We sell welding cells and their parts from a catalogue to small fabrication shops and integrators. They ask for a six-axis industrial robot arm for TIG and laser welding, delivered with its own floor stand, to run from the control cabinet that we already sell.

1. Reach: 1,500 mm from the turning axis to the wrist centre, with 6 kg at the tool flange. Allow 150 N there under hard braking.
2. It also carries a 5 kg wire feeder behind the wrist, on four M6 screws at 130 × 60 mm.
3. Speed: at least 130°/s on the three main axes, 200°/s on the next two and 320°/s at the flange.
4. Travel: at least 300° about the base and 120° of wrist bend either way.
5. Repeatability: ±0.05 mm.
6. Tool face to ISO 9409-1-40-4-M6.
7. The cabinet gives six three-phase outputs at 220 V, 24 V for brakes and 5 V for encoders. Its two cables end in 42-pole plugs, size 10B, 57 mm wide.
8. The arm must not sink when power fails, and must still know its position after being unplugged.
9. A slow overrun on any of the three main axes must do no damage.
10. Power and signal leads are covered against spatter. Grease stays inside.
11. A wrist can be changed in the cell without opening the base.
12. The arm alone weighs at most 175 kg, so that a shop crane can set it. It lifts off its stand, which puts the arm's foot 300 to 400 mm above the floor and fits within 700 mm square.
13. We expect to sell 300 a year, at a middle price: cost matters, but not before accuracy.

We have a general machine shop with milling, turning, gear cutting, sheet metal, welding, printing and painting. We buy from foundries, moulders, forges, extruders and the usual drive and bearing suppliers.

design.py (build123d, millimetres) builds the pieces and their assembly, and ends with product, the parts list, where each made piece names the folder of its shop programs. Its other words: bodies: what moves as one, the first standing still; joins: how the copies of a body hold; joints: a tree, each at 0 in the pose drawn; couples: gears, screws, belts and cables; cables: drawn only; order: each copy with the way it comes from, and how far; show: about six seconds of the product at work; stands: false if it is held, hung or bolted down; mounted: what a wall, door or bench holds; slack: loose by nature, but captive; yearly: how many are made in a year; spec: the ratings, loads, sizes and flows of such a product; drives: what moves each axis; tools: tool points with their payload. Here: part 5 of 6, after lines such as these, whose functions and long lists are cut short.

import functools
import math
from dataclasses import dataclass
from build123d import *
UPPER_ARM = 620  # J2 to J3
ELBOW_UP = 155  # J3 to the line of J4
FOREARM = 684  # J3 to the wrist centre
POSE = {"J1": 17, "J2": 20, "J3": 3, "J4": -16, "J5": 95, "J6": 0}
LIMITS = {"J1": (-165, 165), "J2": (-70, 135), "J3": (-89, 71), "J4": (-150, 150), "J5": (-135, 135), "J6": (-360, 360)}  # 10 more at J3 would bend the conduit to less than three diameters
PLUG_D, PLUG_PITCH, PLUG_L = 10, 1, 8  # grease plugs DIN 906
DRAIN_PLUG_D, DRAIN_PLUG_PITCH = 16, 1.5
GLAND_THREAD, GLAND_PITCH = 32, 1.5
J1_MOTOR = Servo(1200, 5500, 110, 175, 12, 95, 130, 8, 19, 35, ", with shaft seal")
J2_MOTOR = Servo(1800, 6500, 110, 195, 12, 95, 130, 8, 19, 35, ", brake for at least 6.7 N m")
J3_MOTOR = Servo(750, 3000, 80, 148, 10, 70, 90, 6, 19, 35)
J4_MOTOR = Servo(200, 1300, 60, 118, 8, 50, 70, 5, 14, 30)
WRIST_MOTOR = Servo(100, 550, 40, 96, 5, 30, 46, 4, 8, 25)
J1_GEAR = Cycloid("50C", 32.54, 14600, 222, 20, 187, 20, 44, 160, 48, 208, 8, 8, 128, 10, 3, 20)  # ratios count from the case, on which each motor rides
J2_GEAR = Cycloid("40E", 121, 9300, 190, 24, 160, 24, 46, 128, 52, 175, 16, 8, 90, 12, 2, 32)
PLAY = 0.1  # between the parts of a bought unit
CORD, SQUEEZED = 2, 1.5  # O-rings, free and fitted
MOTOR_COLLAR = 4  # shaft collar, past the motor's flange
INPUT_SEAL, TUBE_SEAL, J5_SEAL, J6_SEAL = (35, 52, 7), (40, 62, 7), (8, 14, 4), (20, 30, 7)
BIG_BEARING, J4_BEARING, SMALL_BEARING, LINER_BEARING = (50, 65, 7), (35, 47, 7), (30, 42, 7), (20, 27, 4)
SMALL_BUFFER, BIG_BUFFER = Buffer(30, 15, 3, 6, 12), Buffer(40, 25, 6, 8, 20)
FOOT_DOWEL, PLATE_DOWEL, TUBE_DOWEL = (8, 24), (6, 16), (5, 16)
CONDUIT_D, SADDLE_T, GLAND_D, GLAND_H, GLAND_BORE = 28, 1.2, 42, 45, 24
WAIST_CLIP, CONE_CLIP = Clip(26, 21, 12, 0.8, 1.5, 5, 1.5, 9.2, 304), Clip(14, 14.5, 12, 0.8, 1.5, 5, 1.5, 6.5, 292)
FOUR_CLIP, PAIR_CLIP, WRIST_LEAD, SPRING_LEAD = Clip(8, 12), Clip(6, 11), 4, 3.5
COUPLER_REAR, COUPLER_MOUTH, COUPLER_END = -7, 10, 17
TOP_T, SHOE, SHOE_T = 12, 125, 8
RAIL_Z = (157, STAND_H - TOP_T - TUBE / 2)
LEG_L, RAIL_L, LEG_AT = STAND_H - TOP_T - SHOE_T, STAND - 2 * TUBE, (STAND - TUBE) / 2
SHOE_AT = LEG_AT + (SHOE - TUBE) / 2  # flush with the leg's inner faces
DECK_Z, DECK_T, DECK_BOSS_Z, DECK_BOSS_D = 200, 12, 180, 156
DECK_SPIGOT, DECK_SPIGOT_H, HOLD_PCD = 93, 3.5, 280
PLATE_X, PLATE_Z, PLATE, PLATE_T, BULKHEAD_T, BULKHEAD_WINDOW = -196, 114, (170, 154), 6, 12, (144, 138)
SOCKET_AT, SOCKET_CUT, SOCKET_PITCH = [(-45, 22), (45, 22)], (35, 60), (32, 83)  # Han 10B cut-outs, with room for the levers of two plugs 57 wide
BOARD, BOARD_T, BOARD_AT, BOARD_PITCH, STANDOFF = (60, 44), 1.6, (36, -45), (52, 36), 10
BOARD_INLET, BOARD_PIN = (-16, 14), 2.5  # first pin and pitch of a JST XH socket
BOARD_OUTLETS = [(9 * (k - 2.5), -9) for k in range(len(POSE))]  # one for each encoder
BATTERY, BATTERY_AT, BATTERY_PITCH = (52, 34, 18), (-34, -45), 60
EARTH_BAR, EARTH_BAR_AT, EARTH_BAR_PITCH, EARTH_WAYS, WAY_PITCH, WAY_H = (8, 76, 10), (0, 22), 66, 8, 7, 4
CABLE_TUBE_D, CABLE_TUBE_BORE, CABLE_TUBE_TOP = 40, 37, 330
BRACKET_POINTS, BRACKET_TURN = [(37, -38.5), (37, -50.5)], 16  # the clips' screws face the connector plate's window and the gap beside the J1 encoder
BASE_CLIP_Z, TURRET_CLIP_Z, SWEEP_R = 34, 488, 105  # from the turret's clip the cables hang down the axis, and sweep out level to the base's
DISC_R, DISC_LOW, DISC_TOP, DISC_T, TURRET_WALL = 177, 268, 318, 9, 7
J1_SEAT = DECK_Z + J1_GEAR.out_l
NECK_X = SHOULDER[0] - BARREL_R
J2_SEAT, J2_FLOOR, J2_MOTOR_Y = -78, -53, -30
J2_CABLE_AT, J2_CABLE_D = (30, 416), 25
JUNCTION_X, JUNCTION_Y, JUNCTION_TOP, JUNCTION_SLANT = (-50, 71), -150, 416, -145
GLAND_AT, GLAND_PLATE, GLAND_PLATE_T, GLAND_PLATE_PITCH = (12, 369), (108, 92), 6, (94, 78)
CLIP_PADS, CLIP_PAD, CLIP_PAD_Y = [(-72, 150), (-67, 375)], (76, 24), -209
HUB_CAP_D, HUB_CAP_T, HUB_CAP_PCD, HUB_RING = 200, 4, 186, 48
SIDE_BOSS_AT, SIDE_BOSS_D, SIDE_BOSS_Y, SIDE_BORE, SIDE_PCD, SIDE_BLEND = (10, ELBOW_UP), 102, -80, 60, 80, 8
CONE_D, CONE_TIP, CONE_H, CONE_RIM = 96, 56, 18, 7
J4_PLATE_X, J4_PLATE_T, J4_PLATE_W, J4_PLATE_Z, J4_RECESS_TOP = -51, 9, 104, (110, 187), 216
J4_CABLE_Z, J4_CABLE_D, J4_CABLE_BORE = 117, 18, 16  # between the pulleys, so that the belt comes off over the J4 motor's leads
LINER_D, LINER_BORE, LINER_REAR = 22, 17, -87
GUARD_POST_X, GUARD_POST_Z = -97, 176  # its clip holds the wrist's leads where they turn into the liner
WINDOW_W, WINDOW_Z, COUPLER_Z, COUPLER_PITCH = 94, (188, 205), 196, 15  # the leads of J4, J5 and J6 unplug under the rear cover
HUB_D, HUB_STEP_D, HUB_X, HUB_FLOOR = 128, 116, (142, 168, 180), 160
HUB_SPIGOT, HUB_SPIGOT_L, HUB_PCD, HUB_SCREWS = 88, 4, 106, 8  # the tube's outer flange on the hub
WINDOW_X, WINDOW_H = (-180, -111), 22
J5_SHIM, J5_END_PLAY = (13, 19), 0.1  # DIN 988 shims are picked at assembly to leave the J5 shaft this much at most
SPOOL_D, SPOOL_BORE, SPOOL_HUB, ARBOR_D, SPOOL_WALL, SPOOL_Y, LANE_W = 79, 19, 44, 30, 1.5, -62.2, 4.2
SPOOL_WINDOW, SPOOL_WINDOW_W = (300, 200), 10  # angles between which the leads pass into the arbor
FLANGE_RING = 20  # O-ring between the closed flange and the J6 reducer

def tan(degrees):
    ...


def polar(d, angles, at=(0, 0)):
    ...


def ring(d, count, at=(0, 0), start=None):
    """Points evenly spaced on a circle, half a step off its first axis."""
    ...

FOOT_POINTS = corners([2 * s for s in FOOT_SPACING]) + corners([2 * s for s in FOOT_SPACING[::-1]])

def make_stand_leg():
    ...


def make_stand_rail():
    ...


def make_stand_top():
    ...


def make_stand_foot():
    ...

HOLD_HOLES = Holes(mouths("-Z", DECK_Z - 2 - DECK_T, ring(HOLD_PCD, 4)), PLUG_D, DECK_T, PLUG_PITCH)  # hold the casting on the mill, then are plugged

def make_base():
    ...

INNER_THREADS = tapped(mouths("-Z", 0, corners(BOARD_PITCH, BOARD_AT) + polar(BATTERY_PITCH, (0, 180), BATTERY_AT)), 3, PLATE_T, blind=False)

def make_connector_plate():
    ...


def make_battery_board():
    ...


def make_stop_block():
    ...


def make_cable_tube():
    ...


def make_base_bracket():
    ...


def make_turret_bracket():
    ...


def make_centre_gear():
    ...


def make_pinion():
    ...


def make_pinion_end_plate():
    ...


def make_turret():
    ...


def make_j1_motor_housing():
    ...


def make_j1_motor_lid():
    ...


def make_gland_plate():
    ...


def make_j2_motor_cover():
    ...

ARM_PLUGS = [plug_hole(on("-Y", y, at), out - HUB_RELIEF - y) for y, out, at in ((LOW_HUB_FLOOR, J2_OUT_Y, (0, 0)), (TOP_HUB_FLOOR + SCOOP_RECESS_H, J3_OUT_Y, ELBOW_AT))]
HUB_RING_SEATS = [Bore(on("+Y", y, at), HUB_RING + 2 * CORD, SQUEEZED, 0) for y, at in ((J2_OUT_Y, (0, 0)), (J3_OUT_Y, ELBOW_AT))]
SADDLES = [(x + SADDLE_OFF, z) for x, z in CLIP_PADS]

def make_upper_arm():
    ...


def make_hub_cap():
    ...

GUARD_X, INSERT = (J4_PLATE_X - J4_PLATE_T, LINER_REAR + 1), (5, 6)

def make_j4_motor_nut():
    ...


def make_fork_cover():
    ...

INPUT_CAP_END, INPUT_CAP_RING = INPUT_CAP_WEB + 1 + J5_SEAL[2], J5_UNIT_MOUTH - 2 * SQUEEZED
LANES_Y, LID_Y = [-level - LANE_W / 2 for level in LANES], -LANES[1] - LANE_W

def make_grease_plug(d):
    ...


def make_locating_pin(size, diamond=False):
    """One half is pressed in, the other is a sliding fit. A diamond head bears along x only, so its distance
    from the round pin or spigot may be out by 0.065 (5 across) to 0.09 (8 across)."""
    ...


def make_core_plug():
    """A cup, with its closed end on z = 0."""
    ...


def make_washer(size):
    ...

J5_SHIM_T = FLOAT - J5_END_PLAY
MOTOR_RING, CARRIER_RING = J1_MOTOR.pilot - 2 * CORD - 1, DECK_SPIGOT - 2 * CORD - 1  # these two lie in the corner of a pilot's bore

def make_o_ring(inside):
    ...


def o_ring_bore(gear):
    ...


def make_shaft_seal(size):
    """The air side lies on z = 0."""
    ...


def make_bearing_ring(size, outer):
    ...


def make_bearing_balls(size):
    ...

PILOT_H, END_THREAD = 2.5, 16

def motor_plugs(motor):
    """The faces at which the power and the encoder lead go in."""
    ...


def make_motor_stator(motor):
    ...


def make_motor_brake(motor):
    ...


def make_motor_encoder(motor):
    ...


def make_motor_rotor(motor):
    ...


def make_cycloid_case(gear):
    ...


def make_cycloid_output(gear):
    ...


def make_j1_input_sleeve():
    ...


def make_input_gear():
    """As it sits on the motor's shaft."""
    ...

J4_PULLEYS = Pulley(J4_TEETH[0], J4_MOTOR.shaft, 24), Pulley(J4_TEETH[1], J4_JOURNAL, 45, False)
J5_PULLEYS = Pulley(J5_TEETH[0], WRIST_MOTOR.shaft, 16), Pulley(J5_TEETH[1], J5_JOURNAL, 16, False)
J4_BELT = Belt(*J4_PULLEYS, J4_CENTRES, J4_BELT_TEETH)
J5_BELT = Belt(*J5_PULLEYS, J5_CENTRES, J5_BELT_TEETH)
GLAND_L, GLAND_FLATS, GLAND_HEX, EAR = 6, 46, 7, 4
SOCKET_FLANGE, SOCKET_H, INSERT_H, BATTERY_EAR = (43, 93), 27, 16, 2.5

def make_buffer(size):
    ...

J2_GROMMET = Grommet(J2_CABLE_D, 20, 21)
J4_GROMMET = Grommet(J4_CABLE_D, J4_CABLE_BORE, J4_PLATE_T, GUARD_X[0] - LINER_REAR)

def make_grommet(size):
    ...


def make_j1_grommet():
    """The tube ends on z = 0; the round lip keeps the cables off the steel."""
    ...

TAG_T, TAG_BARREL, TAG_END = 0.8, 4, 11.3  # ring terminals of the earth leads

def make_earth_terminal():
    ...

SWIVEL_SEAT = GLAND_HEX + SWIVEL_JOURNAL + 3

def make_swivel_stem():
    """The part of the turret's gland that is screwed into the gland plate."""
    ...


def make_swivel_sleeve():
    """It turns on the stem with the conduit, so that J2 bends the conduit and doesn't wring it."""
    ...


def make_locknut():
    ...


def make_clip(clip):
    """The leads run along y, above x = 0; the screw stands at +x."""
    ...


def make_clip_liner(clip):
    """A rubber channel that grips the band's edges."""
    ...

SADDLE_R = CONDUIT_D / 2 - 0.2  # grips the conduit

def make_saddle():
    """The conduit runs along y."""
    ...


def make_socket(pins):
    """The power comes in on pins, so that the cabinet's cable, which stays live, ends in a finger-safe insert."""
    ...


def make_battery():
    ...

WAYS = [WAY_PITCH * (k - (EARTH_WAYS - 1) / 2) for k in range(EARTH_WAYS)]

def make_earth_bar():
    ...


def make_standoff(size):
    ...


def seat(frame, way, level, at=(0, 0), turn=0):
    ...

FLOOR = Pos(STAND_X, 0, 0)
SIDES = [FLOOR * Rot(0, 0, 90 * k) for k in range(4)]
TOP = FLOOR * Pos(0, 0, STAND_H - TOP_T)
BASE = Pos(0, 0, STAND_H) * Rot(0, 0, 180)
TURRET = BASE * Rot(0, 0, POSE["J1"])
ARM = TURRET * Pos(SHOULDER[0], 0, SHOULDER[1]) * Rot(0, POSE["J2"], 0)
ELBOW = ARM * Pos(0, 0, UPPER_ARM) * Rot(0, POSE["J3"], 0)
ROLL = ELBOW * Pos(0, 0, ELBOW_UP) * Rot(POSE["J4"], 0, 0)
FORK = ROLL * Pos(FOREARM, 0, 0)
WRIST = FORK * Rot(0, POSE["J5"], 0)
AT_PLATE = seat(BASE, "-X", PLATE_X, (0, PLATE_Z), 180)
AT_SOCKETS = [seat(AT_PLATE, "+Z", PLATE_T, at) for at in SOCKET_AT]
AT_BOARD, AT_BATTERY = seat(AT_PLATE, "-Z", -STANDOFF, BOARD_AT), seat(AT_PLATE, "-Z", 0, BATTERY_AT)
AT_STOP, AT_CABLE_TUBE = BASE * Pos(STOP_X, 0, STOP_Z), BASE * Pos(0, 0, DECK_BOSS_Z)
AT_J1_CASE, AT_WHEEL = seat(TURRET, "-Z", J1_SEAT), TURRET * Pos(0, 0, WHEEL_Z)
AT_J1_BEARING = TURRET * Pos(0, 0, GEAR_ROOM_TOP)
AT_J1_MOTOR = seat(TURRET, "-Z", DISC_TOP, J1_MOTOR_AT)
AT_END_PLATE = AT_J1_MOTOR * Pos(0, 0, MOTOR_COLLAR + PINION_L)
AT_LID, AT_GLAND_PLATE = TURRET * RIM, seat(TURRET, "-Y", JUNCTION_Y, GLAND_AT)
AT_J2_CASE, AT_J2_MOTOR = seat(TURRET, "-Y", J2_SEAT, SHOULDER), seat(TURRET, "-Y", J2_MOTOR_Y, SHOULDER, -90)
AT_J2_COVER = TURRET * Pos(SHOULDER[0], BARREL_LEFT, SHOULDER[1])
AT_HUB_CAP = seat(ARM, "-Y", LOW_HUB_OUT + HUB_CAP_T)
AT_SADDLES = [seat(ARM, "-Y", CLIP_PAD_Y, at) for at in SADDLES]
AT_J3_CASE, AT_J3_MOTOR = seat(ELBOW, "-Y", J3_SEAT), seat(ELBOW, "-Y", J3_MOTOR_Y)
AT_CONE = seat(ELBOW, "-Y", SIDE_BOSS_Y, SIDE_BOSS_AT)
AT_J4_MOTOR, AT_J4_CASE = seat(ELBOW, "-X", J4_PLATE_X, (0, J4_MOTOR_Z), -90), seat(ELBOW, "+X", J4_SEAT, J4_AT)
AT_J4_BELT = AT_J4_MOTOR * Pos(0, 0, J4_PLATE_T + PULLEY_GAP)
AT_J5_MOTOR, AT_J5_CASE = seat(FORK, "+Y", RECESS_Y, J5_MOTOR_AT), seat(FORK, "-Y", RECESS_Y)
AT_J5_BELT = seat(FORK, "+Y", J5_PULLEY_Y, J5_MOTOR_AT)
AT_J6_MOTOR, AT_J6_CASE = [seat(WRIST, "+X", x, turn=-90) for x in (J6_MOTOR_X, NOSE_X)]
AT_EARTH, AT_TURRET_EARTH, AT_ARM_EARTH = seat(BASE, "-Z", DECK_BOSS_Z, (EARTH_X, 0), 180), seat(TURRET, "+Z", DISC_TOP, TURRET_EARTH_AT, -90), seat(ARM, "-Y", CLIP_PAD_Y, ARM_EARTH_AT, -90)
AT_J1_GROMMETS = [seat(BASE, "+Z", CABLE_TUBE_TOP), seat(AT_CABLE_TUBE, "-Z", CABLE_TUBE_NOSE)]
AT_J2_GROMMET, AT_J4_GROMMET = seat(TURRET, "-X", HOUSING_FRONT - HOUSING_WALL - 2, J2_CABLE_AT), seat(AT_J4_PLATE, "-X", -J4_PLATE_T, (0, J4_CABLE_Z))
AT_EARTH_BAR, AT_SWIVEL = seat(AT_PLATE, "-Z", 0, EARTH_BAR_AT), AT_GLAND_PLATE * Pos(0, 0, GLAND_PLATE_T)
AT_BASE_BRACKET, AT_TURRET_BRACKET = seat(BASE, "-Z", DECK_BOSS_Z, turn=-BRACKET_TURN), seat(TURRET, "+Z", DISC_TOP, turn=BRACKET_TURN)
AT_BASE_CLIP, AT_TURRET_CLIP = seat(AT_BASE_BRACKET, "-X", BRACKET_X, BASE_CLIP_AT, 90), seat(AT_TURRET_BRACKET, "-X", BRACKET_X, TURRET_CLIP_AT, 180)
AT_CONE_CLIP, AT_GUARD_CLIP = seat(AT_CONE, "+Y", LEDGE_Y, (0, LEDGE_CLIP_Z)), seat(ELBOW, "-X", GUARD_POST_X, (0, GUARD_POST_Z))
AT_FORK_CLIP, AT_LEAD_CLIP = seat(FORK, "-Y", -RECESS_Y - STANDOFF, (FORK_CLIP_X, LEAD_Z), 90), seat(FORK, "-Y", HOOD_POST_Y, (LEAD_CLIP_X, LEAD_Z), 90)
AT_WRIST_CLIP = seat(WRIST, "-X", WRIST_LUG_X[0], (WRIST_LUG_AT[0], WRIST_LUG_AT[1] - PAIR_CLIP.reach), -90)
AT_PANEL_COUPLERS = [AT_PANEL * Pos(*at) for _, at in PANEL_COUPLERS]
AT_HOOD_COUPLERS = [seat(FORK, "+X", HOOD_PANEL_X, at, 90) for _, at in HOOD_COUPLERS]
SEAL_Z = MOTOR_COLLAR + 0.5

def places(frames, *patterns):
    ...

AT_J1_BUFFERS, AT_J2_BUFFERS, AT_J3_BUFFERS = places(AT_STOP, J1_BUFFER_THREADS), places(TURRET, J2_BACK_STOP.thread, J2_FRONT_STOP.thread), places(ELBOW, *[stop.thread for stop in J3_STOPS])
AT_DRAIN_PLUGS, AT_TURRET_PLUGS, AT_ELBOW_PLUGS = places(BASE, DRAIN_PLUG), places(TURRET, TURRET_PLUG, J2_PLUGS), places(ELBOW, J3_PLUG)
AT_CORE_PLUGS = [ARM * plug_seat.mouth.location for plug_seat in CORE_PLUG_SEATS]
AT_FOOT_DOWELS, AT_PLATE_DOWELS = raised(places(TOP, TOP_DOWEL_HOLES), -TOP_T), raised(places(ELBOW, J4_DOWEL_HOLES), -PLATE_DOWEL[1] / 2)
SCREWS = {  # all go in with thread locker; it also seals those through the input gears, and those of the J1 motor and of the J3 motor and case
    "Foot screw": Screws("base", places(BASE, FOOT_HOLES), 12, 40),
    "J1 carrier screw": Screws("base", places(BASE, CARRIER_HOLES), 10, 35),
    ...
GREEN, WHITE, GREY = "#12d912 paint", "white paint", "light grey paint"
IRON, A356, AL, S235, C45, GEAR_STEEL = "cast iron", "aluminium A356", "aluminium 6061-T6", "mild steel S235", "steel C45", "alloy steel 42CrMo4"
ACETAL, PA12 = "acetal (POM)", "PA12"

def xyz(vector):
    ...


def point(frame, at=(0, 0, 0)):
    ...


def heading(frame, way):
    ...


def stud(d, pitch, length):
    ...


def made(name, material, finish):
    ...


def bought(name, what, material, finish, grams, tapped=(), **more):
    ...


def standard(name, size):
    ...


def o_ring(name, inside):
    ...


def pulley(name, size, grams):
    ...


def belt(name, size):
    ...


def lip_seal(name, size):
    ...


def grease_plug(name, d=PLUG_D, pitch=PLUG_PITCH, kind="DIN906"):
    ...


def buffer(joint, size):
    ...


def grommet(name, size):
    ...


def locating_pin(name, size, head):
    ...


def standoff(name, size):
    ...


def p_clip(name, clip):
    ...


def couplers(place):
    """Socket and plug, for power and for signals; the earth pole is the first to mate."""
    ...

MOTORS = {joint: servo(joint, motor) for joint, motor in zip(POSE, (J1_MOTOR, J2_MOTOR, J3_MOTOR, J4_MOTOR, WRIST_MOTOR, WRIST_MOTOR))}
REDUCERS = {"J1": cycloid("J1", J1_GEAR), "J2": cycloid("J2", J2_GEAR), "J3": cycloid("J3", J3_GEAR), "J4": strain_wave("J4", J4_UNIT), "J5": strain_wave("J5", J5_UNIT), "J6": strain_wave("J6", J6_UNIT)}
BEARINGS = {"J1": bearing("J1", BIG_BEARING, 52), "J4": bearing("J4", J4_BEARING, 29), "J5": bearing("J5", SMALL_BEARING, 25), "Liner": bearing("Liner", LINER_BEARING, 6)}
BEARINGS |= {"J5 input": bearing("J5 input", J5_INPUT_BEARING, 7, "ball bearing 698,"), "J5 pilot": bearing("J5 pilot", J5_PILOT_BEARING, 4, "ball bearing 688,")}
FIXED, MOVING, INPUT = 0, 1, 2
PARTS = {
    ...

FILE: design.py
    "elbow": [
        made("Elbow housing", A356, GREEN), made("J3 motor cap", A356, WHITE), made("Elbow rear cover", A356, WHITE), made("Gland cone", AL, WHITE), made("J4 motor plate", AL, "aluminium"),
        MOTORS["J3"][FIXED], MOTORS["J4"][FIXED], REDUCERS["J3"][FIXED], REDUCERS["J4"][FIXED], BEARINGS["J4"][FIXED], belt("J4 belt", J4_BELT),
        lip_seal("J3 shaft seal", INPUT_SEAL), grease_plug("Elbow plug"), buffer("J3", SMALL_BUFFER),
        bought("Elbow gland", f"conduit gland M32 x 1.5 for {CONDUIT_D} mm conduit, IP68", "PA6", "white plastic", 45, stud(GLAND_THREAD, GLAND_PITCH, GLAND_L)),
        made("J4 sleeve", PA12, "grey plastic"), made("J4 guard", PA12, "grey plastic"), standard("Guard insert", f"INSERT M{FOUR_CLIP.screw}x{INSERT[1]}"),
        made("Plug panel", S235, "zinc steel"), couplers("Elbow"), p_clip("Cone clip", CONE_CLIP), p_clip("Guard clip", FOUR_CLIP), standard("J4 motor washer", "ISO7089 M5"),
        made("J4 motor nut", S235, "zinc steel"), grommet("J4 grommet", J4_GROMMET), locating_pin("J4 plate dowel", PLATE_DOWEL, "round"), locating_pin("J4 plate diamond pin", PLATE_DOWEL, "diamond"),
    ],
    "J3 rotor": [MOTORS["J3"][MOVING], REDUCERS["J3"][INPUT]],
    "J4 rotor": [MOTORS["J4"][MOVING], pulley("J4 motor pulley", J4_PULLEYS[0], 22)],
    "J4 input": [made("J4 shaft", C45, "blackened steel"), REDUCERS["J4"][INPUT], BEARINGS["J4"][MOVING], BEARINGS["Liner"][FIXED], pulley("J4 reducer pulley", J4_PULLEYS[1], 42)],
    "forearm": [
        made("Forearm hub", AL, WHITE), made("Forearm tube", A356, WHITE), made("J4 liner", ACETAL, "white plastic"), made("Wrist fork", A356, WHITE), made("Fork cover", A356, WHITE),
        made("J5 motor plate", S235, "zinc steel"), made("Bearing cap", C45, "blackened steel"), locating_pin("Tube dowel", TUBE_DOWEL, "diamond"),
        made("Spool hood", PA12, "grey plastic"), couplers("Fork"), p_clip("Lead clip", PAIR_CLIP), p_clip("Fork clip", FOUR_CLIP), standoff("Fork standoff", 4),
        made("J5 input cap", AL, "aluminium"), BEARINGS["J5 input"][FIXED], lip_seal("J5 shaft seal", J5_SEAL), o_ring("J5 O-ring", INPUT_CAP_RING),
        bought("J5 shim", "shim washers DIN 988 {} x {}, pack of {:g}".format(*J5_SHIM, J5_SHIM_T), "steel", "steel", 0.5), standard("J5 plate washer", "ISO7089 M4"),
        MOTORS["J5"][FIXED], REDUCERS["J4"][MOVING], REDUCERS["J5"][FIXED], BEARINGS["J5"][FIXED], BEARINGS["Liner"][MOVING], belt("J5 belt", J5_BELT),
    ],
    "J5 rotor": [MOTORS["J5"][MOVING], pulley("J5 motor pulley", J5_PULLEYS[0], 14)],
    "J5 input": [made("J5 shaft", C45, "blackened steel"), REDUCERS["J5"][INPUT], BEARINGS["J5 input"][MOVING], BEARINGS["J5 pilot"][MOVING], pulley("J5 reducer pulley", J5_PULLEYS[1], 14)],
    "wrist": [
        made("Wrist body", A356, WHITE), made("Wrist cap", AL, WHITE), made("Trunnion", C45, "blackened steel"), made("Lead spool", ACETAL, "white plastic"), lip_seal("J6 shaft seal", J6_SEAL),
        MOTORS["J6"][FIXED], REDUCERS["J5"][MOVING], REDUCERS["J6"][FIXED], BEARINGS["J5"][MOVING], BEARINGS["J5 pilot"][FIXED], p_clip("Wrist clip", PAIR_CLIP),
    ],
    "J6 rotor": [MOTORS["J6"][MOVING], REDUCERS["J6"][INPUT]],
    "flange": [made("Tool flange", C45, "nickel-plated"), REDUCERS["J6"][MOVING], o_ring("Flange O-ring", FLANGE_RING)],
}
for name, group in SCREWS.items():
    PARTS[group.body].append(standard(name, f"{group.standard} M{group.size}x{group.length}"))
PIECES = {name: entry for parts in PARTS.values() for part in parts for name, entry in part.items()}
COUNTS = {"Stand foot": 4, "Stand leg": 4, "Stand rail": 8, "Standoff": 4, "Turret plug": 3, "Arm plug": 2, "Conduit saddle": 2, "Fork cover": 2}
COUNTS |= {"Base plug": 4, "J1 grommet": 2, "Hub O-ring": 2, "J2 output washer": 6, "J3 output washer": 6, "J4 motor nut": 4, "J4 motor washer": 4, "J5 plate washer": 4}
COUNTS |= dict.fromkeys(("J1 buffer", "J2 buffer", "J3 buffer", "Tube dowel", "Core plug"), 2)
COUNTS |= dict.fromkeys(couplers("Elbow"), 3)
COUNTS |= {name: len(group.places) for name, group in SCREWS.items()}


def copies(*names):
    """Every copy of the pieces named; a single copy or a group stands for itself."""
    return [c for name in names for c in ([name] if name[0] == "@" or name[-1].isdigit() else [f"{name}-{k + 1}" for k in range(COUNTS.get(name, 1))])]


# ------------------------------------------------------------------ order of assembly
def put(names, frame=None, way="+Z", travel=300):
    step = {"put": copies(*names) if isinstance(names, list) else copies(names)}
    return step if frame is None else step | {"from": heading(frame, way), "travel": travel}


def put_each(name, frames, travel=30):
    """Puts each copy on along its own axis."""
    return [put(f"{name}-{k + 1}", frame, travel=travel) for k, frame in enumerate(frames)]


def fasten(*names):
    """Drives screws in along their axes, those that point one way in one step."""
    ways = {}
    for name in names:
        group = SCREWS[name]
        for k in range(len(group.places)):
            ways.setdefault((name, *[round(v, 3) for v in heading(group.places[k], "+Z")]), []).append(k)
    return [put([f"{name}-{k + 1}" for k in ks], SCREWS[name].places[ks[0]], travel=SCREWS[name].length + 20) for (name, *_), ks in ways.items()]


def aside(name, steps, frame, way, travel=300):
    return [{"group": name, "steps": steps}, put(f"@{name}", frame, way, travel)]


def parts_of(joint, unit):
    kinds = {"motor": ("stator", "brake", "encoder", "rotor"), "bearing": ("outer ring", "balls", "inner ring"), "reducer": ("case", "output", "input")}
    return [f"{joint} {unit} {kind}" for kind in kinds[unit]]


def laid_in(name):
    """An endless belt is looped round its flanged pulley in the hand."""
    return {"put": copies(name), "in_place": "wound"}


def main_drive(joint, case, motor):
    """Seal, reducer and motor of the shoulder or the elbow."""
    return [
        put(f"{joint} shaft seal", motor, "-Z"),
        *aside(f"{joint} reducer", [put(parts_of(joint, "reducer")[:2]), put(f"{joint} O-ring", case, "-Z", 30)], case, "+Z"),
        *fasten(f"{joint} case screw"),
        *aside(f"{joint} drive", [put(parts_of(joint, "motor")), put(f"{joint} reducer input", motor, "+Z", 60), *fasten(f"{joint} gear screw")], motor, "-Z"),
        *fasten(f"{joint} motor screw"),
    ]


def belt_drive(joint, frame):
    """The motor's pulley brings the belt with it, which slides onto the reducer's plain pulley."""
    motor, reducer = [[f"{joint} {side} pulley", f"{joint} {side} pulley set screws"] for side in ("motor", "reducer")]
    return [put(reducer, frame, "+Z", 50), *aside(f"{joint} belt and pulley", [put(motor), laid_in(f"{joint} belt")], frame, "+Z", 50)]


def buffers(joint, frames):
    return [*put_each(f"{joint} buffer", frames), *fasten(f"{joint} buffer screw")]


def clipped(name, frame, way="+Z", travel=30):
    """A clip is opened round its leads, and its screw closes it."""
    return [put([name, f"{name} liner"] if f"{name} liner" in PIECES else name, frame, way, travel), *fasten(f"{name} screw")]


def halves(place, half):
    return [f"{place} {kind} {half}" for kind in ("power", "signal")]


STAND_STEPS = [put("Stand foot"), put("Stand leg", FLOOR), *[put([f"Stand rail-{k + 1}" for k in ks], FLOOR) for ks in ((0, 2), (1, 3), (4, 6), (5, 7))], put("Stand top", FLOOR), put(["Foot dowel", "Foot diamond pin"], FLOOR)]
WAIST_STEPS = [
    put("Turret"), put("J1 shaft seal", TURRET), *put_each("Turret plug", AT_TURRET_PLUGS), put("Turret earth terminal", TURRET), *fasten("Turret earth screw"),
    *aside("J1 reducer", [
        put(parts_of("J1", "reducer")), put("Centre gear", TURRET, "+Z", 60), *fasten("Centre gear screw"), put(parts_of("J1", "bearing"), TURRET, "+Z", 30), put("J1 O-ring", TURRET, "+Z", 70),
    ], TURRET, "-Z"),
    *fasten("J1 case screw"), put("Turret bracket", TURRET), *fasten("Turret bracket screw"), put("J1 motor housing", TURRET), *fasten("Housing screw"),
    {"put": copies("J2 grommet"), "path": [xyz(40 * Vector(heading(AT_J2_GROMMET, "+Z"))), xyz(60 * Vector(heading(TURRET, (-1, -0.5, 0)))), [0, 0, 300]]},
    *aside("pedestal", [put("Base"), put("Stop block", BASE, "+Z", 60), *fasten("Stop screw"), *buffers("J1", AT_J1_BUFFERS), put("Carrier O-ring", BASE, "+Z", 100)], BASE, "-Z"),
    *fasten("J1 carrier screw"), put("Base plug", BASE, "-Z"), *put_each("Drain plug", AT_DRAIN_PLUGS), put("Cable tube O-ring", BASE, "-Z"), put("Cable tube", BASE, "-Z", 350), *fasten("Cable tube screw"),
    put("J1 grommet-1", BASE), put("J1 grommet-2", BASE, "-Z"), put("Earth terminal", BASE, "-Z"), put("Base bracket", BASE, "-Z"), *fasten("Earth screw", "Base bracket screw"),
]
ELBOW_STEPS = [
    put("Elbow housing"), *main_drive("J3", AT_J3_CASE, AT_J3_MOTOR), *put_each("Elbow plug", AT_ELBOW_PLUGS), *buffers("J3", AT_J3_BUFFERS), put(["J4 plate dowel", "J4 plate diamond pin"], ELBOW, "-X"),
    *aside("J4 drive", [
        put("J4 motor plate"), put("J4 grommet", ELBOW, "-X", 30),
        *aside("J4 spindle", [put("J4 shaft"), put(parts_of("J4", "bearing"), ELBOW, "-X", 50), put(parts_of("Liner", "bearing"), ELBOW, "-X", 30)], ELBOW, "+X", 60),
        put("J4 sleeve", ELBOW, "+X", 170), *fasten("J4 sleeve screw"),
        put(parts_of("J4", "motor"), ELBOW, "+X", 60), put("J4 motor washer", ELBOW, "-X", 40), *fasten("J4 motor screw"), put("J4 motor nut", ELBOW, "+X", 130), *belt_drive("J4", AT_J4_BELT),
        *aside("belt guard", [put("J4 guard"), put("Guard insert", ELBOW, "-X", 20)], ELBOW, "-X", 40), *fasten("J4 guard screw"),
    ], ELBOW, "-X"),
    *fasten("J4 plate screw"), put(parts_of("J4", "reducer"), ELBOW, "+X"), *fasten("J4 case screw"),  # the flats are seen through the reducer's bore
]
WRIST_STEPS = [
    put("Wrist fork"), put("Tube dowel-2", FORK, "-X"), put("Forearm tube", FORK, "-X"), *fasten("Fork screw"),  # a straight bit 300 long reaches them through the tube
    *aside("wrist body", [put("Wrist body"), put(parts_of("J5 pilot", "bearing"), FORK, "+Y", 20)], FORK, "+X"),
    *aside("J5 reducer", [
        put(parts_of("J5", "reducer")[:2]),
        *aside("J5 spindle", [put("J5 shaft"), put("J5 reducer input", FORK, "+Y", 50), put(parts_of("J5 input", "bearing"), FORK, "+Y", 40)], FORK, "+Y", 40),
    ], FORK, "+Y"),
    *aside("input cap", [put("J5 input cap"), put("J5 shaft seal", FORK, "+Y", 20), put("J5 O-ring", FORK, "-Y", 20), put("J5 shim", FORK, "-Y", 20)], FORK, "+Y"), *fasten("J5 case screw", "J5 output screw"),
    put("Trunnion", FORK, "-Y"), *fasten("Trunnion screw"), put(parts_of("J5", "bearing"), FORK, "-Y"),
    put("Bearing cap", FORK, "-Y"), *fasten("Bearing cap screw"), put("Lead spool", FORK, "-Y"), put("Fork standoff", FORK, "-Y"),
    *aside("J5 drive", [put("J5 motor plate"), put(parts_of("J5", "motor"), FORK, "-Y", 40), *fasten("J5 motor screw")], FORK, "+Y"),
    put("J5 plate washer", FORK, "+Y", 40), *fasten("J5 plate screw"), *belt_drive("J5", AT_J5_BELT),
    put(parts_of("J6", "motor"), WRIST, "-X"), *fasten("J6 motor screw"), put("J6 shaft seal", WRIST, "+X"), put(parts_of("J6", "reducer"), WRIST, "+X"), *fasten("J6 case screw", "J6 shaft screw"),
    *clipped("Wrist clip", AT_WRIST_CLIP), *aside("spool hood", [put("Spool hood"), put(halves("Fork", "socket"), FORK, "-X", 20)], FORK, "-Y", 40), *fasten("Spool hood screw"),
    put(halves("Fork", "plug"), FORK, "+X", 20), *clipped("Lead clip", AT_LEAD_CLIP), *clipped("Fork clip", AT_FORK_CLIP),
    *aside("flange", [put("Tool flange"), put("Flange O-ring", WRIST, "-X", 40)], WRIST, "+X"), *fasten("Flange screw"),
]
WIRING_STEPS = [
    put(["Base clip", "Base clip liner"]) | {"path": [xyz(travel * Vector(heading(frame, way))) for frame, way, travel in ((AT_BASE_CLIP, "+Z", 30), (BASE, (0, -1, 1), 110), (BASE, "-X", 300))]},
    *fasten("Base clip screw"), *clipped("Turret clip", TURRET, travel=100),
    *aside("connector panel", [
        put("Connector plate"), put(["Power socket", "Signal socket"], AT_PLATE, "+Z", 40), *fasten("Socket screw"), put("Standoff", AT_PLATE, "-Z", 40),
        put("Battery board", AT_PLATE, "-Z", 40), *fasten("Board screw"), put(["Battery pack", "Earth bar"], AT_PLATE, "-Z", 40), *fasten("Battery screw", "Earth bar screw"),
    ], AT_PLATE, "+Z"),
    *fasten("Connector plate screw"),
    *aside("turret outlet", [put("Gland plate"), put(["Turret gland", "Turret gland sleeve"], AT_GLAND_PLATE, "+Z", 30), put("Gland locknut", AT_GLAND_PLATE, "-Z", 30)], AT_GLAND_PLATE, "+Z"),
    *fasten("Gland plate screw"),
    *aside("elbow inlet", [put("Gland cone"), put("Elbow gland", AT_CONE, "+Z", 30), *clipped("Cone clip", AT_CONE_CLIP)], AT_CONE, "+Z"),
    *aside("elbow plugs", [put("Plug panel"), put(halves("Elbow", "socket"), ELBOW, "+X", 20)], ELBOW, "-X", 80),
    *fasten("Plug panel screw"), put(halves("Elbow", "plug"), ELBOW, "-X", 60), *clipped("Guard clip", AT_GUARD_CLIP),
    *fasten("Cone screw"), put("Conduit saddle", ARM, "-Y"), *fasten("Saddle screw"), put("Arm earth terminal", ARM, "-Y"), *fasten("Arm earth screw"),
]
COVER_STEPS = [
    put("J1 motor lid", AT_LID), put("J2 motor cover", TURRET, "+Y"), put("Hub cap", ARM, "-Y"), put("J3 motor cap", ELBOW, "+Y"), put("Elbow rear cover", ELBOW, "-X"),
    put("Fork cover-1", FORK, "+Y"), put("Fork cover-2", FORK, "-Y"), put("Wrist cap", WRIST, "-X"),
    *fasten("Lid screw", "J2 cover screw", "Hub cap screw", "J3 cap screw", "Rear cover screw", "Fork cover rear screw", "Fork cover screw", "Wrist cap screw"),
]
ORDER = [
    *STAND_STEPS, *aside("waist", WAIST_STEPS, BASE, "+Z"),
    *[{"put": [f"Foot screw-{k + 1}" for k, (x, _) in enumerate(FOOT_POINTS) if s * x > 0], "path": [[0, 0, 50], [-250 * s, 0, 0]]} for s in (1, -1)],
    put("J1 motor O-ring", TURRET),
    *aside("J1 drive", [put(parts_of("J1", "motor")), put("Pinion", AT_J1_MOTOR, "+Z", 50), put("Pinion end plate", AT_J1_MOTOR, "+Z", 20), *fasten("Pinion screw")], TURRET, "+Z"),
    *fasten("J1 motor screw"), *main_drive("J2", AT_J2_CASE, AT_J2_MOTOR), *buffers("J2", AT_J2_BUFFERS),
    *aside("arm", [put("Upper arm"), *put_each("Core plug", AT_CORE_PLUGS), put("Hub O-ring", ARM, "+Y", 60)], ARM, "-Y"), put("J2 output washer", ARM, "-Y"), *fasten("J2 output screw"),
    *aside("elbow", ELBOW_STEPS, ELBOW, "+Y"), put("J3 output washer", ARM, "-Y"), *fasten("J3 output screw"), put("Arm plug", ARM, "-Y"),
    put("J4 liner", ROLL, "+X"), put("Forearm hub", ROLL, "+X"), *fasten("J4 output screw"), put("Tube dowel-1", ROLL, "+X"),
    *aside("wrist", WRIST_STEPS, FORK, "+X"),
    *[{"put": [f"Tube screw-{k + 1}"], "path": [xyz(100 * Vector(heading(ROLL, way))) for way in ("+X", (0, y, z))]} for k, (y, z) in enumerate(ring(HUB_PCD, HUB_SCREWS))],
    *WIRING_STEPS, *COVER_STEPS,
]

# ------------------------------------------------------------------ harness
LINKS = {"base": BASE, "turret": TURRET, "upper arm": ARM, "elbow": ELBOW, "forearm": FORK, "wrist": WRIST}
POWER, SIGNAL, EARTH = "orange rubber", "green rubber", "yellow rubber"
TURRET_GLAND_Y, ELBOW_GLAND_Y, TURRET_CLIP_TOP = JUNCTION_Y - GLAND_PLATE_T, SIDE_BOSS_Y - CONE_H, TURRET_CLIP_Z + WAIST_CLIP.width / 2
LANE, BRANCH, BEND = 2.2, 2.5, 3.1  # half the pitch of leads side by side; an earth core or a battery pair; a bend's radius in diameters
# A clock spring falls from the hood's wall to a pack round the arbor. It is 420 long: that is 1.9 turns against the wall
# and 3.0 on the arbor, of which J5 uses 2.1 to 2.9.
COIL_R, COIL_ENTRY, COIL_PITCH, COIL_TURNS = (37.5, (ARBOR_D + SPRING_LEAD) / 2), 125, 4.8, 3
DOWN_SPOOL = {  # from there each lead winds through the spool's window and bore into the wrist
    1: [(-4.5, -64.5, -12.5), (-8.5, -61.5, -5.5), (-5, -55.5, 5), (-1.5, -52, 7), (6.5, -40.5, 3.5), (5, -28.5, -6), (-9, -22, -9), (-26.5, -24.5, 0.5), (-33.5, -26, 5)],
    -1: [(-5, -71, -13.5), (-10.5, -67.5, -3.5), (-6.5, -61, 5), (1.5, -54, 7), (7, -45, 2), (5, -34.5, -5), (-10.5, -22, -2), (-26.5, -25, 6), (-31.5, -26, 9)],
}
# The six cables through J1 are robot torsion cable with a PUR jacket, rated +-360 degrees a metre and for moving bends of 10 diameters.
# They are clipped untwisted with J1 in the middle of its range, and between the clips they are greased and have no ties.
BUNDLE_D = 26.6
BUNDLES = {  # diameter, socket, lane across the base, and angle at which it lies in the clips
    "J1 power": (9, 0, -1, 120), "J2 power": (9, 0, 1, 59), "arm power": (11, 0, 0, 308),
    "J1 signal": (7, 1, -1, 171), "J2 signal": (7, 1, 1, 8), "arm signal": (10, 1, 0, 226),
}
FLOOR_WAYS = {  # the corner from which it makes for the base's clip, and its run in line with the clip
    "J1 power": ((66, 146), 63), "J2 power": ((114, 101), 61), "arm power": ((96, 127), 66),
    "J1 signal": ((-120, 117), 51), "J2 signal": ((21, 149), 24), "arm signal": ((-114, 117), 39),
}
ARCHES = {  # the far corner of its arch over the turret's clip
    "J1 power": (-40, 54, 524), "J2 power": (-19, 72, 526), "arm power": (-56, -61, 534),
    "J1 signal": (-42, 41, 517), "J2 signal": (42, 36, 517), "arm signal": (-65, -54, 526),
}


def via(body, *stations):
    """Stations (x, y, z, heading) in a link's frame."""
    return [[body, point(LINKS[body], s[:3]), heading(LINKS[body], s[3])] for s in stations]


def plugged(body, frame, motor, k):
    plug = frame * motor_plugs(motor)[k].location
    return [[body, point(plug), heading(plug, "-Z")]]


def on_panel(frame, at, way, body="base"):
    return [[body, point(frame, at), heading(frame, way)]]


def cable(d, finish, *runs):
    return {"d": d, "finish": finish, "through": [station for run in runs for station in run]}


def laid(body, d, *points):
    """Stations along straight runs between points in a link's frame, and round the corners."""
    points = [Vector(p) for p in points]
    ways, stations, r = [(b - a).normalized() for a, b in zip(points, points[1:])], [], BEND * d
    for corner, a, b in zip(points[1:], ways, ways[1:]):
        half = a.get_angle(b) / 2
        middle = corner + (b - a).normalized() * r * (1 / math.cos(math.radians(half)) - 1)
        stations += [(*(corner - a * r * tan(half)), a), *[(*middle, a + b)] * (half > 25), (*(corner + b * r * tan(half)), b)]
    return via(body, (*points[0], ways[0]), *stations, (*points[-1], ways[-1]))


def curved(body, *points):
    """Stations on a smooth curve through points; the first and the last only give it its heading."""
    points = [Vector(p) for p in points]
    return via(body, *[(*b, (b - a) / (b - a).length ** 2 + (c - b) / (c - b).length ** 2) for a, b, c in zip(points, points[1:], points[2:])])


def in_link(body, frame, at=(0, 0, 0)):
    return (LINKS[body].inverse() * frame * Pos(at)).position

def base_loop(name):
    """The first corners of a bundle's loop to the side of the base, which is the slack to draw the connector plate out of its hood."""
    _, socket, lane, _ = BUNDLES[name]
    y, z = -SOCKET_AT[socket][0], PLATE_Z + SOCKET_AT[socket][1] + 15 * lane
    return Vector(PLATE_X + INSERT_H, y, z), Vector(-130, y, z), Vector(12 * lane, math.copysign(140, y), z)


def gripped(name, turn=0):
    """A cable's place in a clip, from the clip's middle."""
    d, _, _, angle = BUNDLES[name]
    return polar(BUNDLE_D - d, [angle - turn])[0]


def swept(name, angle, past=0):
    """A station of the sweep, at an angle from the base's clip and so far past that toward the turret."""
    side, inward = gripped(name, BRACKET_TURN)
    way = Vector(0, -1, 0).rotate(Axis.X, -angle)
    at = Vector(side, *polar(2 * (SWEEP_R - inward), [270 - angle], (SWEEP_R, BASE_CLIP_Z + SWEEP_R))[0]) + way * past
    return *at.rotate(Axis.Z, BRACKET_TURN), way.rotate(Axis.Z, BRACKET_TURN)


def from_base(name):
    """From a socket round the base to its clip, and up to the clip in the turret. Between the two clips it twists with J1, over about 500."""
    (d, socket, _, _), (corner, run_in), loop = BUNDLES[name], FLOOR_WAYS[name], base_loop(name)
    ahead, clip = [Vector(swept(name, 0, -WAIST_CLIP.width - out)[:3]) for out in (run_in, 0)]
    fall = (loop[2].X, loop[2].Y, clip.Z) if socket else (*corner, loop[2].Z)
    return laid("base", d, *loop, fall, (*corner, clip.Z), ahead, clip) + via("base", *[swept(name, angle) for angle in (0, 30, 60, 90)]) + via("turret", (*gripped(name), TURRET_CLIP_TOP - WAIST_CLIP.width, "+Z"))


def bundle(name, corners, *runs):
    """On from the turret's clip, in an arch under the lid, and round corners."""
    (d, socket, _, _), (x, y, top) = BUNDLES[name], ARCHES[name]
    return cable(d, (POWER, SIGNAL)[socket], from_base(name), laid("turret", d, (*gripped(name), TURRET_CLIP_TOP), (*gripped(name), top), (x, y, top), *corners), *runs)


def to_j1(k, low):
    plug = in_link("turret", AT_J1_MOTOR * motor_plugs(J1_MOTOR)[k].location)
    return [low, (plug.X, plug.Y, low[2]), plug]


def to_j2(x, y):
    return [(x, y, J2_CABLE_AT[1]), (NECK_X + 16, y, J2_CABLE_AT[1])]


def to_conduit(lane, y):
    """A bow toward the axis gives the slack to lift the gland plate off its seat."""
    x, z = GLAND_AT[0] + lane, GLAND_AT[1]
    return [(x, y, z), (x, TURRET_GLAND_Y - SWIVEL_SEAT, z)]


def branch(finish, joint, kind, *points):
    """An earth core or a battery pair, as far as its cable's end behind the socket; from there it runs inside that cable's jacket."""
    name = f"{joint} {kind}"
    a, b, _ = base_loop(name if name in BUNDLES else f"arm {kind}")
    return cable(BRANCH, finish, laid("base", BRANCH, *points, a + (b - a) * 0.2, a))


def bar_way(k, side=-1):
    return in_link("base", AT_EARTH_BAR, (side * EARTH_BAR[0] / 2, WAYS[k], WAY_H))


def earth_core(k, joint):
    way = bar_way(2 + k)
    return branch(EARTH, joint, "power", way, way + (0, 9, 0), way + (42, 9, 0))


def battery_pair(k, joint):
    outlet = in_link("base", AT_BOARD, (*BOARD_OUTLETS[k], BOARD_T))
    return branch("red rubber", joint, "signal", outlet, outlet + (35, 0, 0))


def battery_lead(pole, finish):
    pin = BOARD_INLET[0] + pole * BOARD_PIN, BOARD_INLET[1], BOARD_T
    return cable(1.6, finish, on_panel(AT_BATTERY, (15, 12 * pole - 6, BATTERY[2]), "+Z"), on_panel(AT_BOARD, pin, "-Z"))


def from_conduit(d, finish, at, corners, *runs):
    """Out of the conduit's end, through the gland cone and its clip, and on round corners."""
    clip = in_link("elbow", AT_CONE_CLIP, (0, 0, CONE_CLIP.eye)) + (0.45 * at[0], 0, 0.45 * at[1])
    start = via("elbow", (SIDE_BOSS_AT[0] + at[0], ELBOW_GLAND_Y, ELBOW_UP + at[1], "+Y"))
    return cable(d, finish, start, laid("elbow", d, clip - (0, CONE_CLIP.width / 2, 0), clip + (0, CONE_CLIP.width / 2 + BEND * d + 6, 0), *corners), *runs)


def coupler_end(body, frame, level):
    return in_link(body, frame, (0, 0, level))


def to_panel(k, d, at):
    """It arches over the sleeve: slack to draw out the gland cone and the plug panel."""
    end = coupler_end("elbow", AT_PANEL_COUPLERS[k], COUPLER_REAR)
    return from_conduit(d, (POWER, SIGNAL)[k % 2], at, [(14 + 6 * k, -40 + 6 * k, 212), end + (26, 0, 0), end])


def j4_lead(k, side):
    start, y = coupler_end("elbow", AT_PANEL_COUPLERS[k], COUPLER_END), side * 2.7
    plug = in_link("elbow", AT_J4_MOTOR * motor_plugs(J4_MOTOR)[side < 0].location)
    corners = start - (21, 0, 0), (LINER_REAR - 17, y, J4_CABLE_Z), (J4_PLATE_X + 15, y, J4_CABLE_Z), plug - (25, 0, 0)
    return cable(5, (POWER, SIGNAL)[k % 2], laid("elbow", 5, start, *corners, plug))


def to_fork(side, level, *corners):
    """From the plug panel through the guard's clip and the liner to the fork's clip; between these it twists with J4, over 640."""
    start = coupler_end("elbow", AT_PANEL_COUPLERS[(5 + 2 * side + level) // 2], COUPLER_END)
    y, z, x = side * LANE, level * LANE, GUARD_POST_X - FOUR_CLIP.eye + 1.4 * level
    elbow = laid("elbow", WRIST_LEAD, start, start - (8, 0, 0), (x, 1.4 * side, COUPLER_Z), (x, 1.4 * side, ELBOW_UP + z), (LINER_REAR + 5, 1.4 * side, ELBOW_UP + z))
    clip = in_link("forearm", AT_FORK_CLIP, (0, 0, FOUR_CLIP.eye)) + (0, 1.4 * side, 1.4 * level)
    turn = WINDOW_X[0] + 8 + y
    return elbow + laid("forearm", WRIST_LEAD, (HUB_FLOOR - FOREARM, y, z), (turn, y, z), (turn, clip.Y, clip.Z), clip + (11, 0, 0), *corners)


def j5_lead(level, finish):
    plug = in_link("forearm", AT_J5_MOTOR * motor_plugs(WRIST_MOTOR)[level > 0].location)
    return cable(WRIST_LEAD, finish, to_fork(1, level, plug - (0, 14, 0), plug))


def j6_lead(level, finish):
    end = coupler_end("forearm", AT_HOOD_COUPLERS[level < 0], COUPLER_REAR)
    return cable(WRIST_LEAD, finish, to_fork(-1, level, end - (8, 0, 0), end))


def round_j5(r, angle, y):
    x, z = polar(2 * r, [angle])[0]
    return x, y, z


def clock_spring(level, finish):
    """From its plug in the fork, through a clip, round its lane, down the spool and through the wrist's clip to the J6 motor."""
    y, turns = LANES_Y[level < 0], COIL_TURNS + (COIL_ENTRY - SPOOL_WINDOW[0] + POSE["J5"]) / 360
    start, clip = coupler_end("forearm", AT_HOOD_COUPLERS[level < 0], COUPLER_END), in_link("forearm", AT_LEAD_CLIP, (0, 0, PAIR_CLIP.eye - level))
    fall, count = COIL_R[0] - COIL_R[1] - COIL_PITCH * turns, 24
    coil = [(COIL_R[1] + COIL_PITCH * (turns - s) + fall * math.exp(-4.5 * s), COIL_ENTRY - 360 * s) for s in [turns * k / count for k in range(count + 1)]]
    fixed = [round_j5(r, a, y) for r, a in coil[: count // 2 + 1]]
    turning = [round_j5(r, a + POSE["J5"], y) for r, a in coil[count // 2 - 1 :]] + DOWN_SPOOL[level]
    fork = via("forearm", (*start, "+X"), *[(*(clip + (s * PAIR_CLIP.width / 2, 0, 0)), "+X") for s in (-1, 1)]) + curved("forearm", clip, *fixed)
    held = in_link("wrist", AT_WRIST_CLIP, (0, 0, PAIR_CLIP.eye + level)) - (0, PAIR_CLIP.width / 2, 0)
    plug = in_link("wrist", AT_J6_MOTOR * motor_plugs(WRIST_MOTOR)[level > 0].location)
    corners = [(held.X, *at) for at in ([(9.5, held.Z)] if plug.Y > 0 else [(18, held.Z), (18, plug.Z)]) + [(plug.Y, plug.Z)]]
    return cable(SPRING_LEAD, finish, fork, curved("wrist", *turning, held), laid("wrist", SPRING_LEAD, held, *corners, plug))


CONDUIT_Y, EARTH_LEAD, EARTH_SLEEVE = CLIP_PAD_Y - SADDLE_R, 3.5, 6  # the sleeve is silicone-coated glass fibre, bored 4
EARTH_CONTACT, EARTH_TAG = in_link("base", AT_SOCKETS[0], (0, 24, -PLATE_T - INSERT_H)), in_link("base", AT_EARTH, (TAG_END, 0, TAG_BARREL / 2))
TRUNKS = {
    "J1 power": bundle("J1 power", to_j1(1, (3, 76, 399))),
    "J1 signal": bundle("J1 signal", to_j1(0, (-37, 42, 392))),
    "J2 power": bundle("J2 power", to_j2(0, J2_CABLE_AT[0] + 4.5), plugged("turret", AT_J2_MOTOR, J2_MOTOR, 1)),
    "J2 signal": bundle("J2 signal", to_j2(32, J2_CABLE_AT[0] - 5.5), via("turret", (190, 55, 448, (0.5, 0.8, 0.3))), plugged("turret", AT_J2_MOTOR, J2_MOTOR, 0)),
    "arm power": bundle("arm power", to_conduit(5.5, -57)),  # the leads of J3 to J6
    "arm signal": bundle("arm signal", to_conduit(-6, -45)),
}
# The conduit stands out in a free loop, 680 long, from the swivel to the lower saddle: over the whole of J2 it bends to R87 at least, and doesn't twist
CONDUIT = cable(
    CONDUIT_D, "light grey plastic",
    via("turret", *[(GLAND_AT[0], TURRET_GLAND_Y - out, GLAND_AT[1], "-Y") for out in (SWIVEL_SEAT, GLAND_H)], (13, -313, 355, (0.1, -1, -0.1)), (48, -416, 367, (0.55, -0.73, 0.4))),
    via("upper arm", (-31, -440, -95, (0.2, 0.35, 0.9)), (-31, -365, -12, (-0.16, 0.83, 0.53)), (-58, -272, 46, (-0.27, 0.73, 0.63))),
    via("upper arm", *[(x, CONDUIT_Y, z + s * 8, "+Z") for x, z in SADDLES for s in (-1, 1)], (-60, -267, UPPER_ARM - 78, (0.17, -0.35, 0.92))),
    via("elbow", (-18, -276, ELBOW_UP - 79, (0.28, 0.35, 0.9)), *[(SIDE_BOSS_AT[0], ELBOW_GLAND_Y - out, ELBOW_UP, "+Y") for out in (GLAND_H, 0)]),
)
ARM_LEADS = {
    "J3 power": from_conduit(7, POWER, (6.5, -2), [(50, -35, 148)], via("elbow", (88, -14, 105, "-Z"), (78, -8, 40, (-0.3, 0, -1))), plugged("elbow", AT_J3_MOTOR, J3_MOTOR, 1)),
    "J3 signal": from_conduit(6, SIGNAL, (1, -8), [(42, -33, 132)], via("elbow", (76, -8, 92, (0.1, 0.45, -1)), (72, 12, 45, (-0.3, 0.2, -1))), plugged("elbow", AT_J3_MOTOR, J3_MOTOR, 0)),
    "J4 power": to_panel(0, 5, (-5.5, -6)), "J6 signal": to_panel(1, WRIST_LEAD, (-8.5, 0)), "J6 power": to_panel(2, WRIST_LEAD, (-5.5, 5.5)),
    "J5 signal": to_panel(3, WRIST_LEAD, (-2, 0)), "J5 power": to_panel(4, WRIST_LEAD, (0, 7)), "J4 signal": to_panel(5, 5, (5.5, 5.5)),
}
CABLES = [  # the harness
    cable(EARTH_LEAD, EARTH, laid("base", EARTH_LEAD, EARTH_CONTACT, EARTH_CONTACT + (14, 0, 0), bar_way(0) + (26, 13, 0), bar_way(0) + (0, 13, 0), bar_way(0))),
    cable(  # long enough to lay the connector plate down behind the hood
        EARTH_LEAD, EARTH, laid("base", EARTH_LEAD, bar_way(1, 1), bar_way(1, 1) - (0, 12, 0), bar_way(1, 1) + (55, -12, 0), (-160, -12, 15), (-80, 0, 15), (-110, 0, EARTH_TAG.Z), EARTH_TAG),
    ),
    cable(  # bonds the upper arm, inside the conduit's loop; drawn as its sleeve, which keeps spatter off it
        EARTH_SLEEVE, EARTH, on_panel(AT_TURRET_EARTH, (TAG_END, 0, EARTH_SLEEVE / 2 + PLAY), "+X", "turret"), via("turret", (128, -272, 388, (0.6, -0.2, 0.7))),
        via("upper arm", (10, -258, -6, (-0.25, 0.25, 1))), on_panel(AT_ARM_EARTH, (TAG_END, 0, EARTH_SLEEVE / 2 + PLAY), "-X", "upper arm"),
    ),
    *[earth_core(k, joint) for k, joint in enumerate(POSE)],
    battery_lead(0, "red rubber"), battery_lead(1, "black rubber"), *[battery_pair(k, joint) for k, joint in enumerate(POSE)],
    *TRUNKS.values(), CONDUIT, *ARM_LEADS.values(),
    j4_lead(0, -1), j4_lead(5, 1), j5_lead(1, POWER), j5_lead(-1, SIGNAL), j6_lead(1, POWER), j6_lead(-1, SIGNAL), clock_spring(1, POWER), clock_spring(-1, SIGNAL),
]


# ------------------------------------------------------------------ axes
def axis(name, on_body, moves, frame, way, at=(0, 0, 0)):
    joint = {"name": name, "type": "hinge", "on": on_body, "moves": moves, "at": point(frame, at), "axis": heading(frame, way)}
    return joint | ({"range": [limit - POSE[name] for limit in LIMITS[name]]} if name in POSE else {})


def spindle(body, on_body, frame):
    return axis(body, on_body, body, frame, "+Z")


def reduction(joint, follows, ratio, against="output"):
    return {"follows": follows, "drive": joint, "ratio": ratio, "between": copies(f"{joint} reducer input", f"{joint} reducer {against}"), "unit": True}


def belt_stage(joint):
    return {"follows": f"{joint} rotor", "drive": f"{joint} input", "between": copies(f"{joint} motor pulley", f"{joint} reducer pulley"), "belt": f"{joint} belt-1"}


def drive(joint, rated, peak, speed):
    return {"joint": joint, "by": copies(f"{joint} motor stator", f"{joint} motor rotor"), "rated": rated, "peak": peak, "speed": speed, "brake": True}


if __name__ == "__main__":
    foot, leg, rail, fork_cover = make_stand_foot(), make_stand_leg(), make_stand_rail(), make_fork_cover()
    plug, pillar = make_grease_plug(PLUG_D), make_standoff(3)
    small_buffer, big_buffer, saddle, input_seal = make_buffer(SMALL_BUFFER), make_buffer(BIG_BUFFER), make_saddle(), make_shaft_seal(INPUT_SEAL)
    terminal, core_plug, tube_dowel = make_earth_terminal(), make_core_plug(), make_locating_pin(TUBE_DOWEL, diamond=True)
    tube_grommet, hub_ring, big_washer, small_washer, nut = make_j1_grommet(), make_o_ring(HUB_RING), make_washer(12), make_washer(10), make_j4_motor_nut()
    assembly = Compound(children=[
        *[side * Pos(SHOE_AT, SHOE_AT, 0) * foot for side in SIDES],  # Stand foot
        *[side * Pos(LEG_AT, LEG_AT, SHOE_T + LEG_L / 2) * leg for side in SIDES],  # Stand leg
        *[side * Pos(LEG_AT, 0, z) * Rot(90, 0, 0) * rail for z in RAIL_Z for side in SIDES],  # Stand rail
        TOP * make_stand_top(),  # Stand top-1
        AT_FOOT_DOWELS[0] * make_locating_pin(FOOT_DOWEL),  # Foot dowel-1
        AT_FOOT_DOWELS[1] * make_locating_pin(FOOT_DOWEL, diamond=True),  # Foot diamond pin-1
        BASE * make_base(),  # Base-1
        AT_STOP * make_stop_block(),  # Stop block-1
        *[at * small_buffer for at in AT_J1_BUFFERS],  # J1 buffer
        AT_CABLE_TUBE * make_cable_tube(),  # Cable tube-1
        *[at * plug for at in places(BASE, HOLD_HOLES)],  # Base plug
        AT_DRAIN_PLUGS[0] * make_grease_plug(DRAIN_PLUG_D),  # Drain plug-1
        AT_CABLE_TUBE * Pos(0, 0, SQUEEZED / 2) * make_o_ring(CABLE_TUBE_D),  # Cable tube O-ring-1
        BASE * Pos(0, 0, DECK_Z + DECK_SPIGOT_H + SQUEEZED / 2) * make_o_ring(CARRIER_RING),  # Carrier O-ring-1
        *[at * tube_grommet for at in AT_J1_GROMMETS],  # J1 grommet
        AT_EARTH * terminal,  # Earth terminal-1
        AT_PLATE * make_connector_plate(),  # Connector plate-1
        AT_SOCKETS[0] * make_socket(True),  # Power socket-1
        AT_SOCKETS[1] * make_socket(False),  # Signal socket-1
        *[at * pillar for at in places(AT_PLATE, INNER_THREADS)[:4]],  # Standoff
        AT_BOARD * make_battery_board(),  # Battery board-1
        AT_BATTERY * make_battery(),  # Battery pack-1
        AT_EARTH_BAR * make_earth_bar(),  # Earth bar-1
        AT_BASE_BRACKET * make_base_bracket(),  # Base bracket-1
        AT_BASE_CLIP * make_clip(WAIST_CLIP),  # Base clip-1
        AT_BASE_CLIP * make_clip_liner(WAIST_CLIP),  # Base clip liner-1
        AT_J1_CASE * make_cycloid_case(J1_GEAR),  # J1 reducer case-1
        seat(BASE, "-Z", J1_SEAT) * make_cycloid_output(J1_GEAR),  # J1 reducer output-1
        AT_J1_CASE * Pos(0, 0, -J1_GEAR.spigot_l / 2) * make_o_ring(o_ring_bore(J1_GEAR)),  # J1 O-ring-1
        AT_J1_CASE * make_j1_input_sleeve(),  # J1 reducer input-1
        AT_WHEEL * make_centre_gear(),  # Centre gear-1
        AT_J1_BEARING * make_bearing_ring(BIG_BEARING, True),  # J1 bearing outer ring-1
        AT_J1_BEARING * make_bearing_balls(BIG_BEARING),  # J1 bearing balls-1
        AT_J1_BEARING * make_bearing_ring(BIG_BEARING, False),  # J1 bearing inner ring-1
        TURRET * make_turret(),  # Turret-1
        seat(TURRET, "-Z", DISC_TOP - 0.5) * make_shaft_seal(TUBE_SEAL),  # J1 shaft seal-1
        *[at * plug for at in AT_TURRET_PLUGS],  # Turret plug
        AT_J1_MOTOR * make_motor_stator(J1_MOTOR),  # J1 motor stator-1
        AT_J1_MOTOR * make_motor_brake(J1_MOTOR),  # J1 motor brake-1
        AT_J1_MOTOR * make_motor_encoder(J1_MOTOR),  # J1 motor encoder-1
        AT_J1_MOTOR * make_motor_rotor(J1_MOTOR),  # J1 motor rotor-1
        AT_J1_MOTOR * Pos(0, 0, MOTOR_COLLAR) * make_pinion(),  # Pinion-1
        AT_END_PLATE * make_pinion_end_plate(),  # Pinion end plate-1
        AT_J1_MOTOR * Pos(0, 0, PILOT_H + SQUEEZED / 2) * make_o_ring(MOTOR_RING),  # J1 motor O-ring-1
        AT_J2_GROMMET * make_grommet(J2_GROMMET),  # J2 grommet-1
        TURRET * make_j1_motor_housing(),  # J1 motor housing-1
        AT_LID * make_j1_motor_lid(),  # J1 motor lid-1
        AT_GLAND_PLATE * make_gland_plate(),  # Gland plate-1
        AT_SWIVEL * make_swivel_stem(),  # Turret gland-1
        AT_SWIVEL * make_swivel_sleeve(),  # Turret gland sleeve-1
        seat(AT_GLAND_PLATE, "-Z", 0) * make_locknut(),  # Gland locknut-1
        AT_TURRET_BRACKET * make_turret_bracket(),  # Turret bracket-1
        AT_TURRET_CLIP * make_clip(WAIST_CLIP),  # Turret clip-1
        AT_TURRET_CLIP * make_clip_liner(WAIST_CLIP),  # Turret clip liner-1
        AT_TURRET_EARTH * terminal,  # Turret earth terminal-1
        AT_J2_CASE * make_cycloid_case(J2_GEAR),  # J2 reducer case-1
        seat(ARM, "-Y", J2_SEAT) * make_cycloid_output(J2_GEAR),  # J2 reducer output-1
        AT_J2_CASE * Pos(0, 0, -J2_GEAR.spigot_l / 2) * make_o_ring(o_ring_bore(J2_GEAR)),  # J2 O-ring-1
        AT_J2_MOTOR * make_input_gear(),  # J2 reducer input-1
        AT_J2_MOTOR * Pos(0, 0, SEAL_Z) * input_seal,  # J2 shaft seal-1
        AT_J2_MOTOR * make_motor_stator(J2_MOTOR),  # J2 motor stator-1
        AT_J2_MOTOR * make_motor_brake(J2_MOTOR),  # J2 motor brake-1
        AT_J2_MOTOR * make_motor_encoder(J2_MOTOR),  # J2 motor encoder-1
        AT_J2_MOTOR * make_motor_rotor(J2_MOTOR),  # J2 motor rotor-1
        AT_J2_COVER * make_j2_motor_cover(),  # J2 motor cover-1
        *[at * big_buffer for at in AT_J2_BUFFERS],  # J2 buffer

        ARM * make_upper_arm(),  # Upper arm-1
        AT_HUB_CAP * make_hub_cap(),  # Hub cap-1
        *[at * plug for at in places(ARM, *ARM_PLUGS)],  # Arm plug
        *[at * saddle for at in AT_SADDLES],  # Conduit saddle
        *[at * core_plug for at in AT_CORE_PLUGS],  # Core plug
        AT_ARM_EARTH * terminal,  # Arm earth terminal-1
        *[ARM * ring_seat.mouth.offset(-SQUEEZED / 2).location * hub_ring for ring_seat in HUB_RING_SEATS],  # Hub O-ring
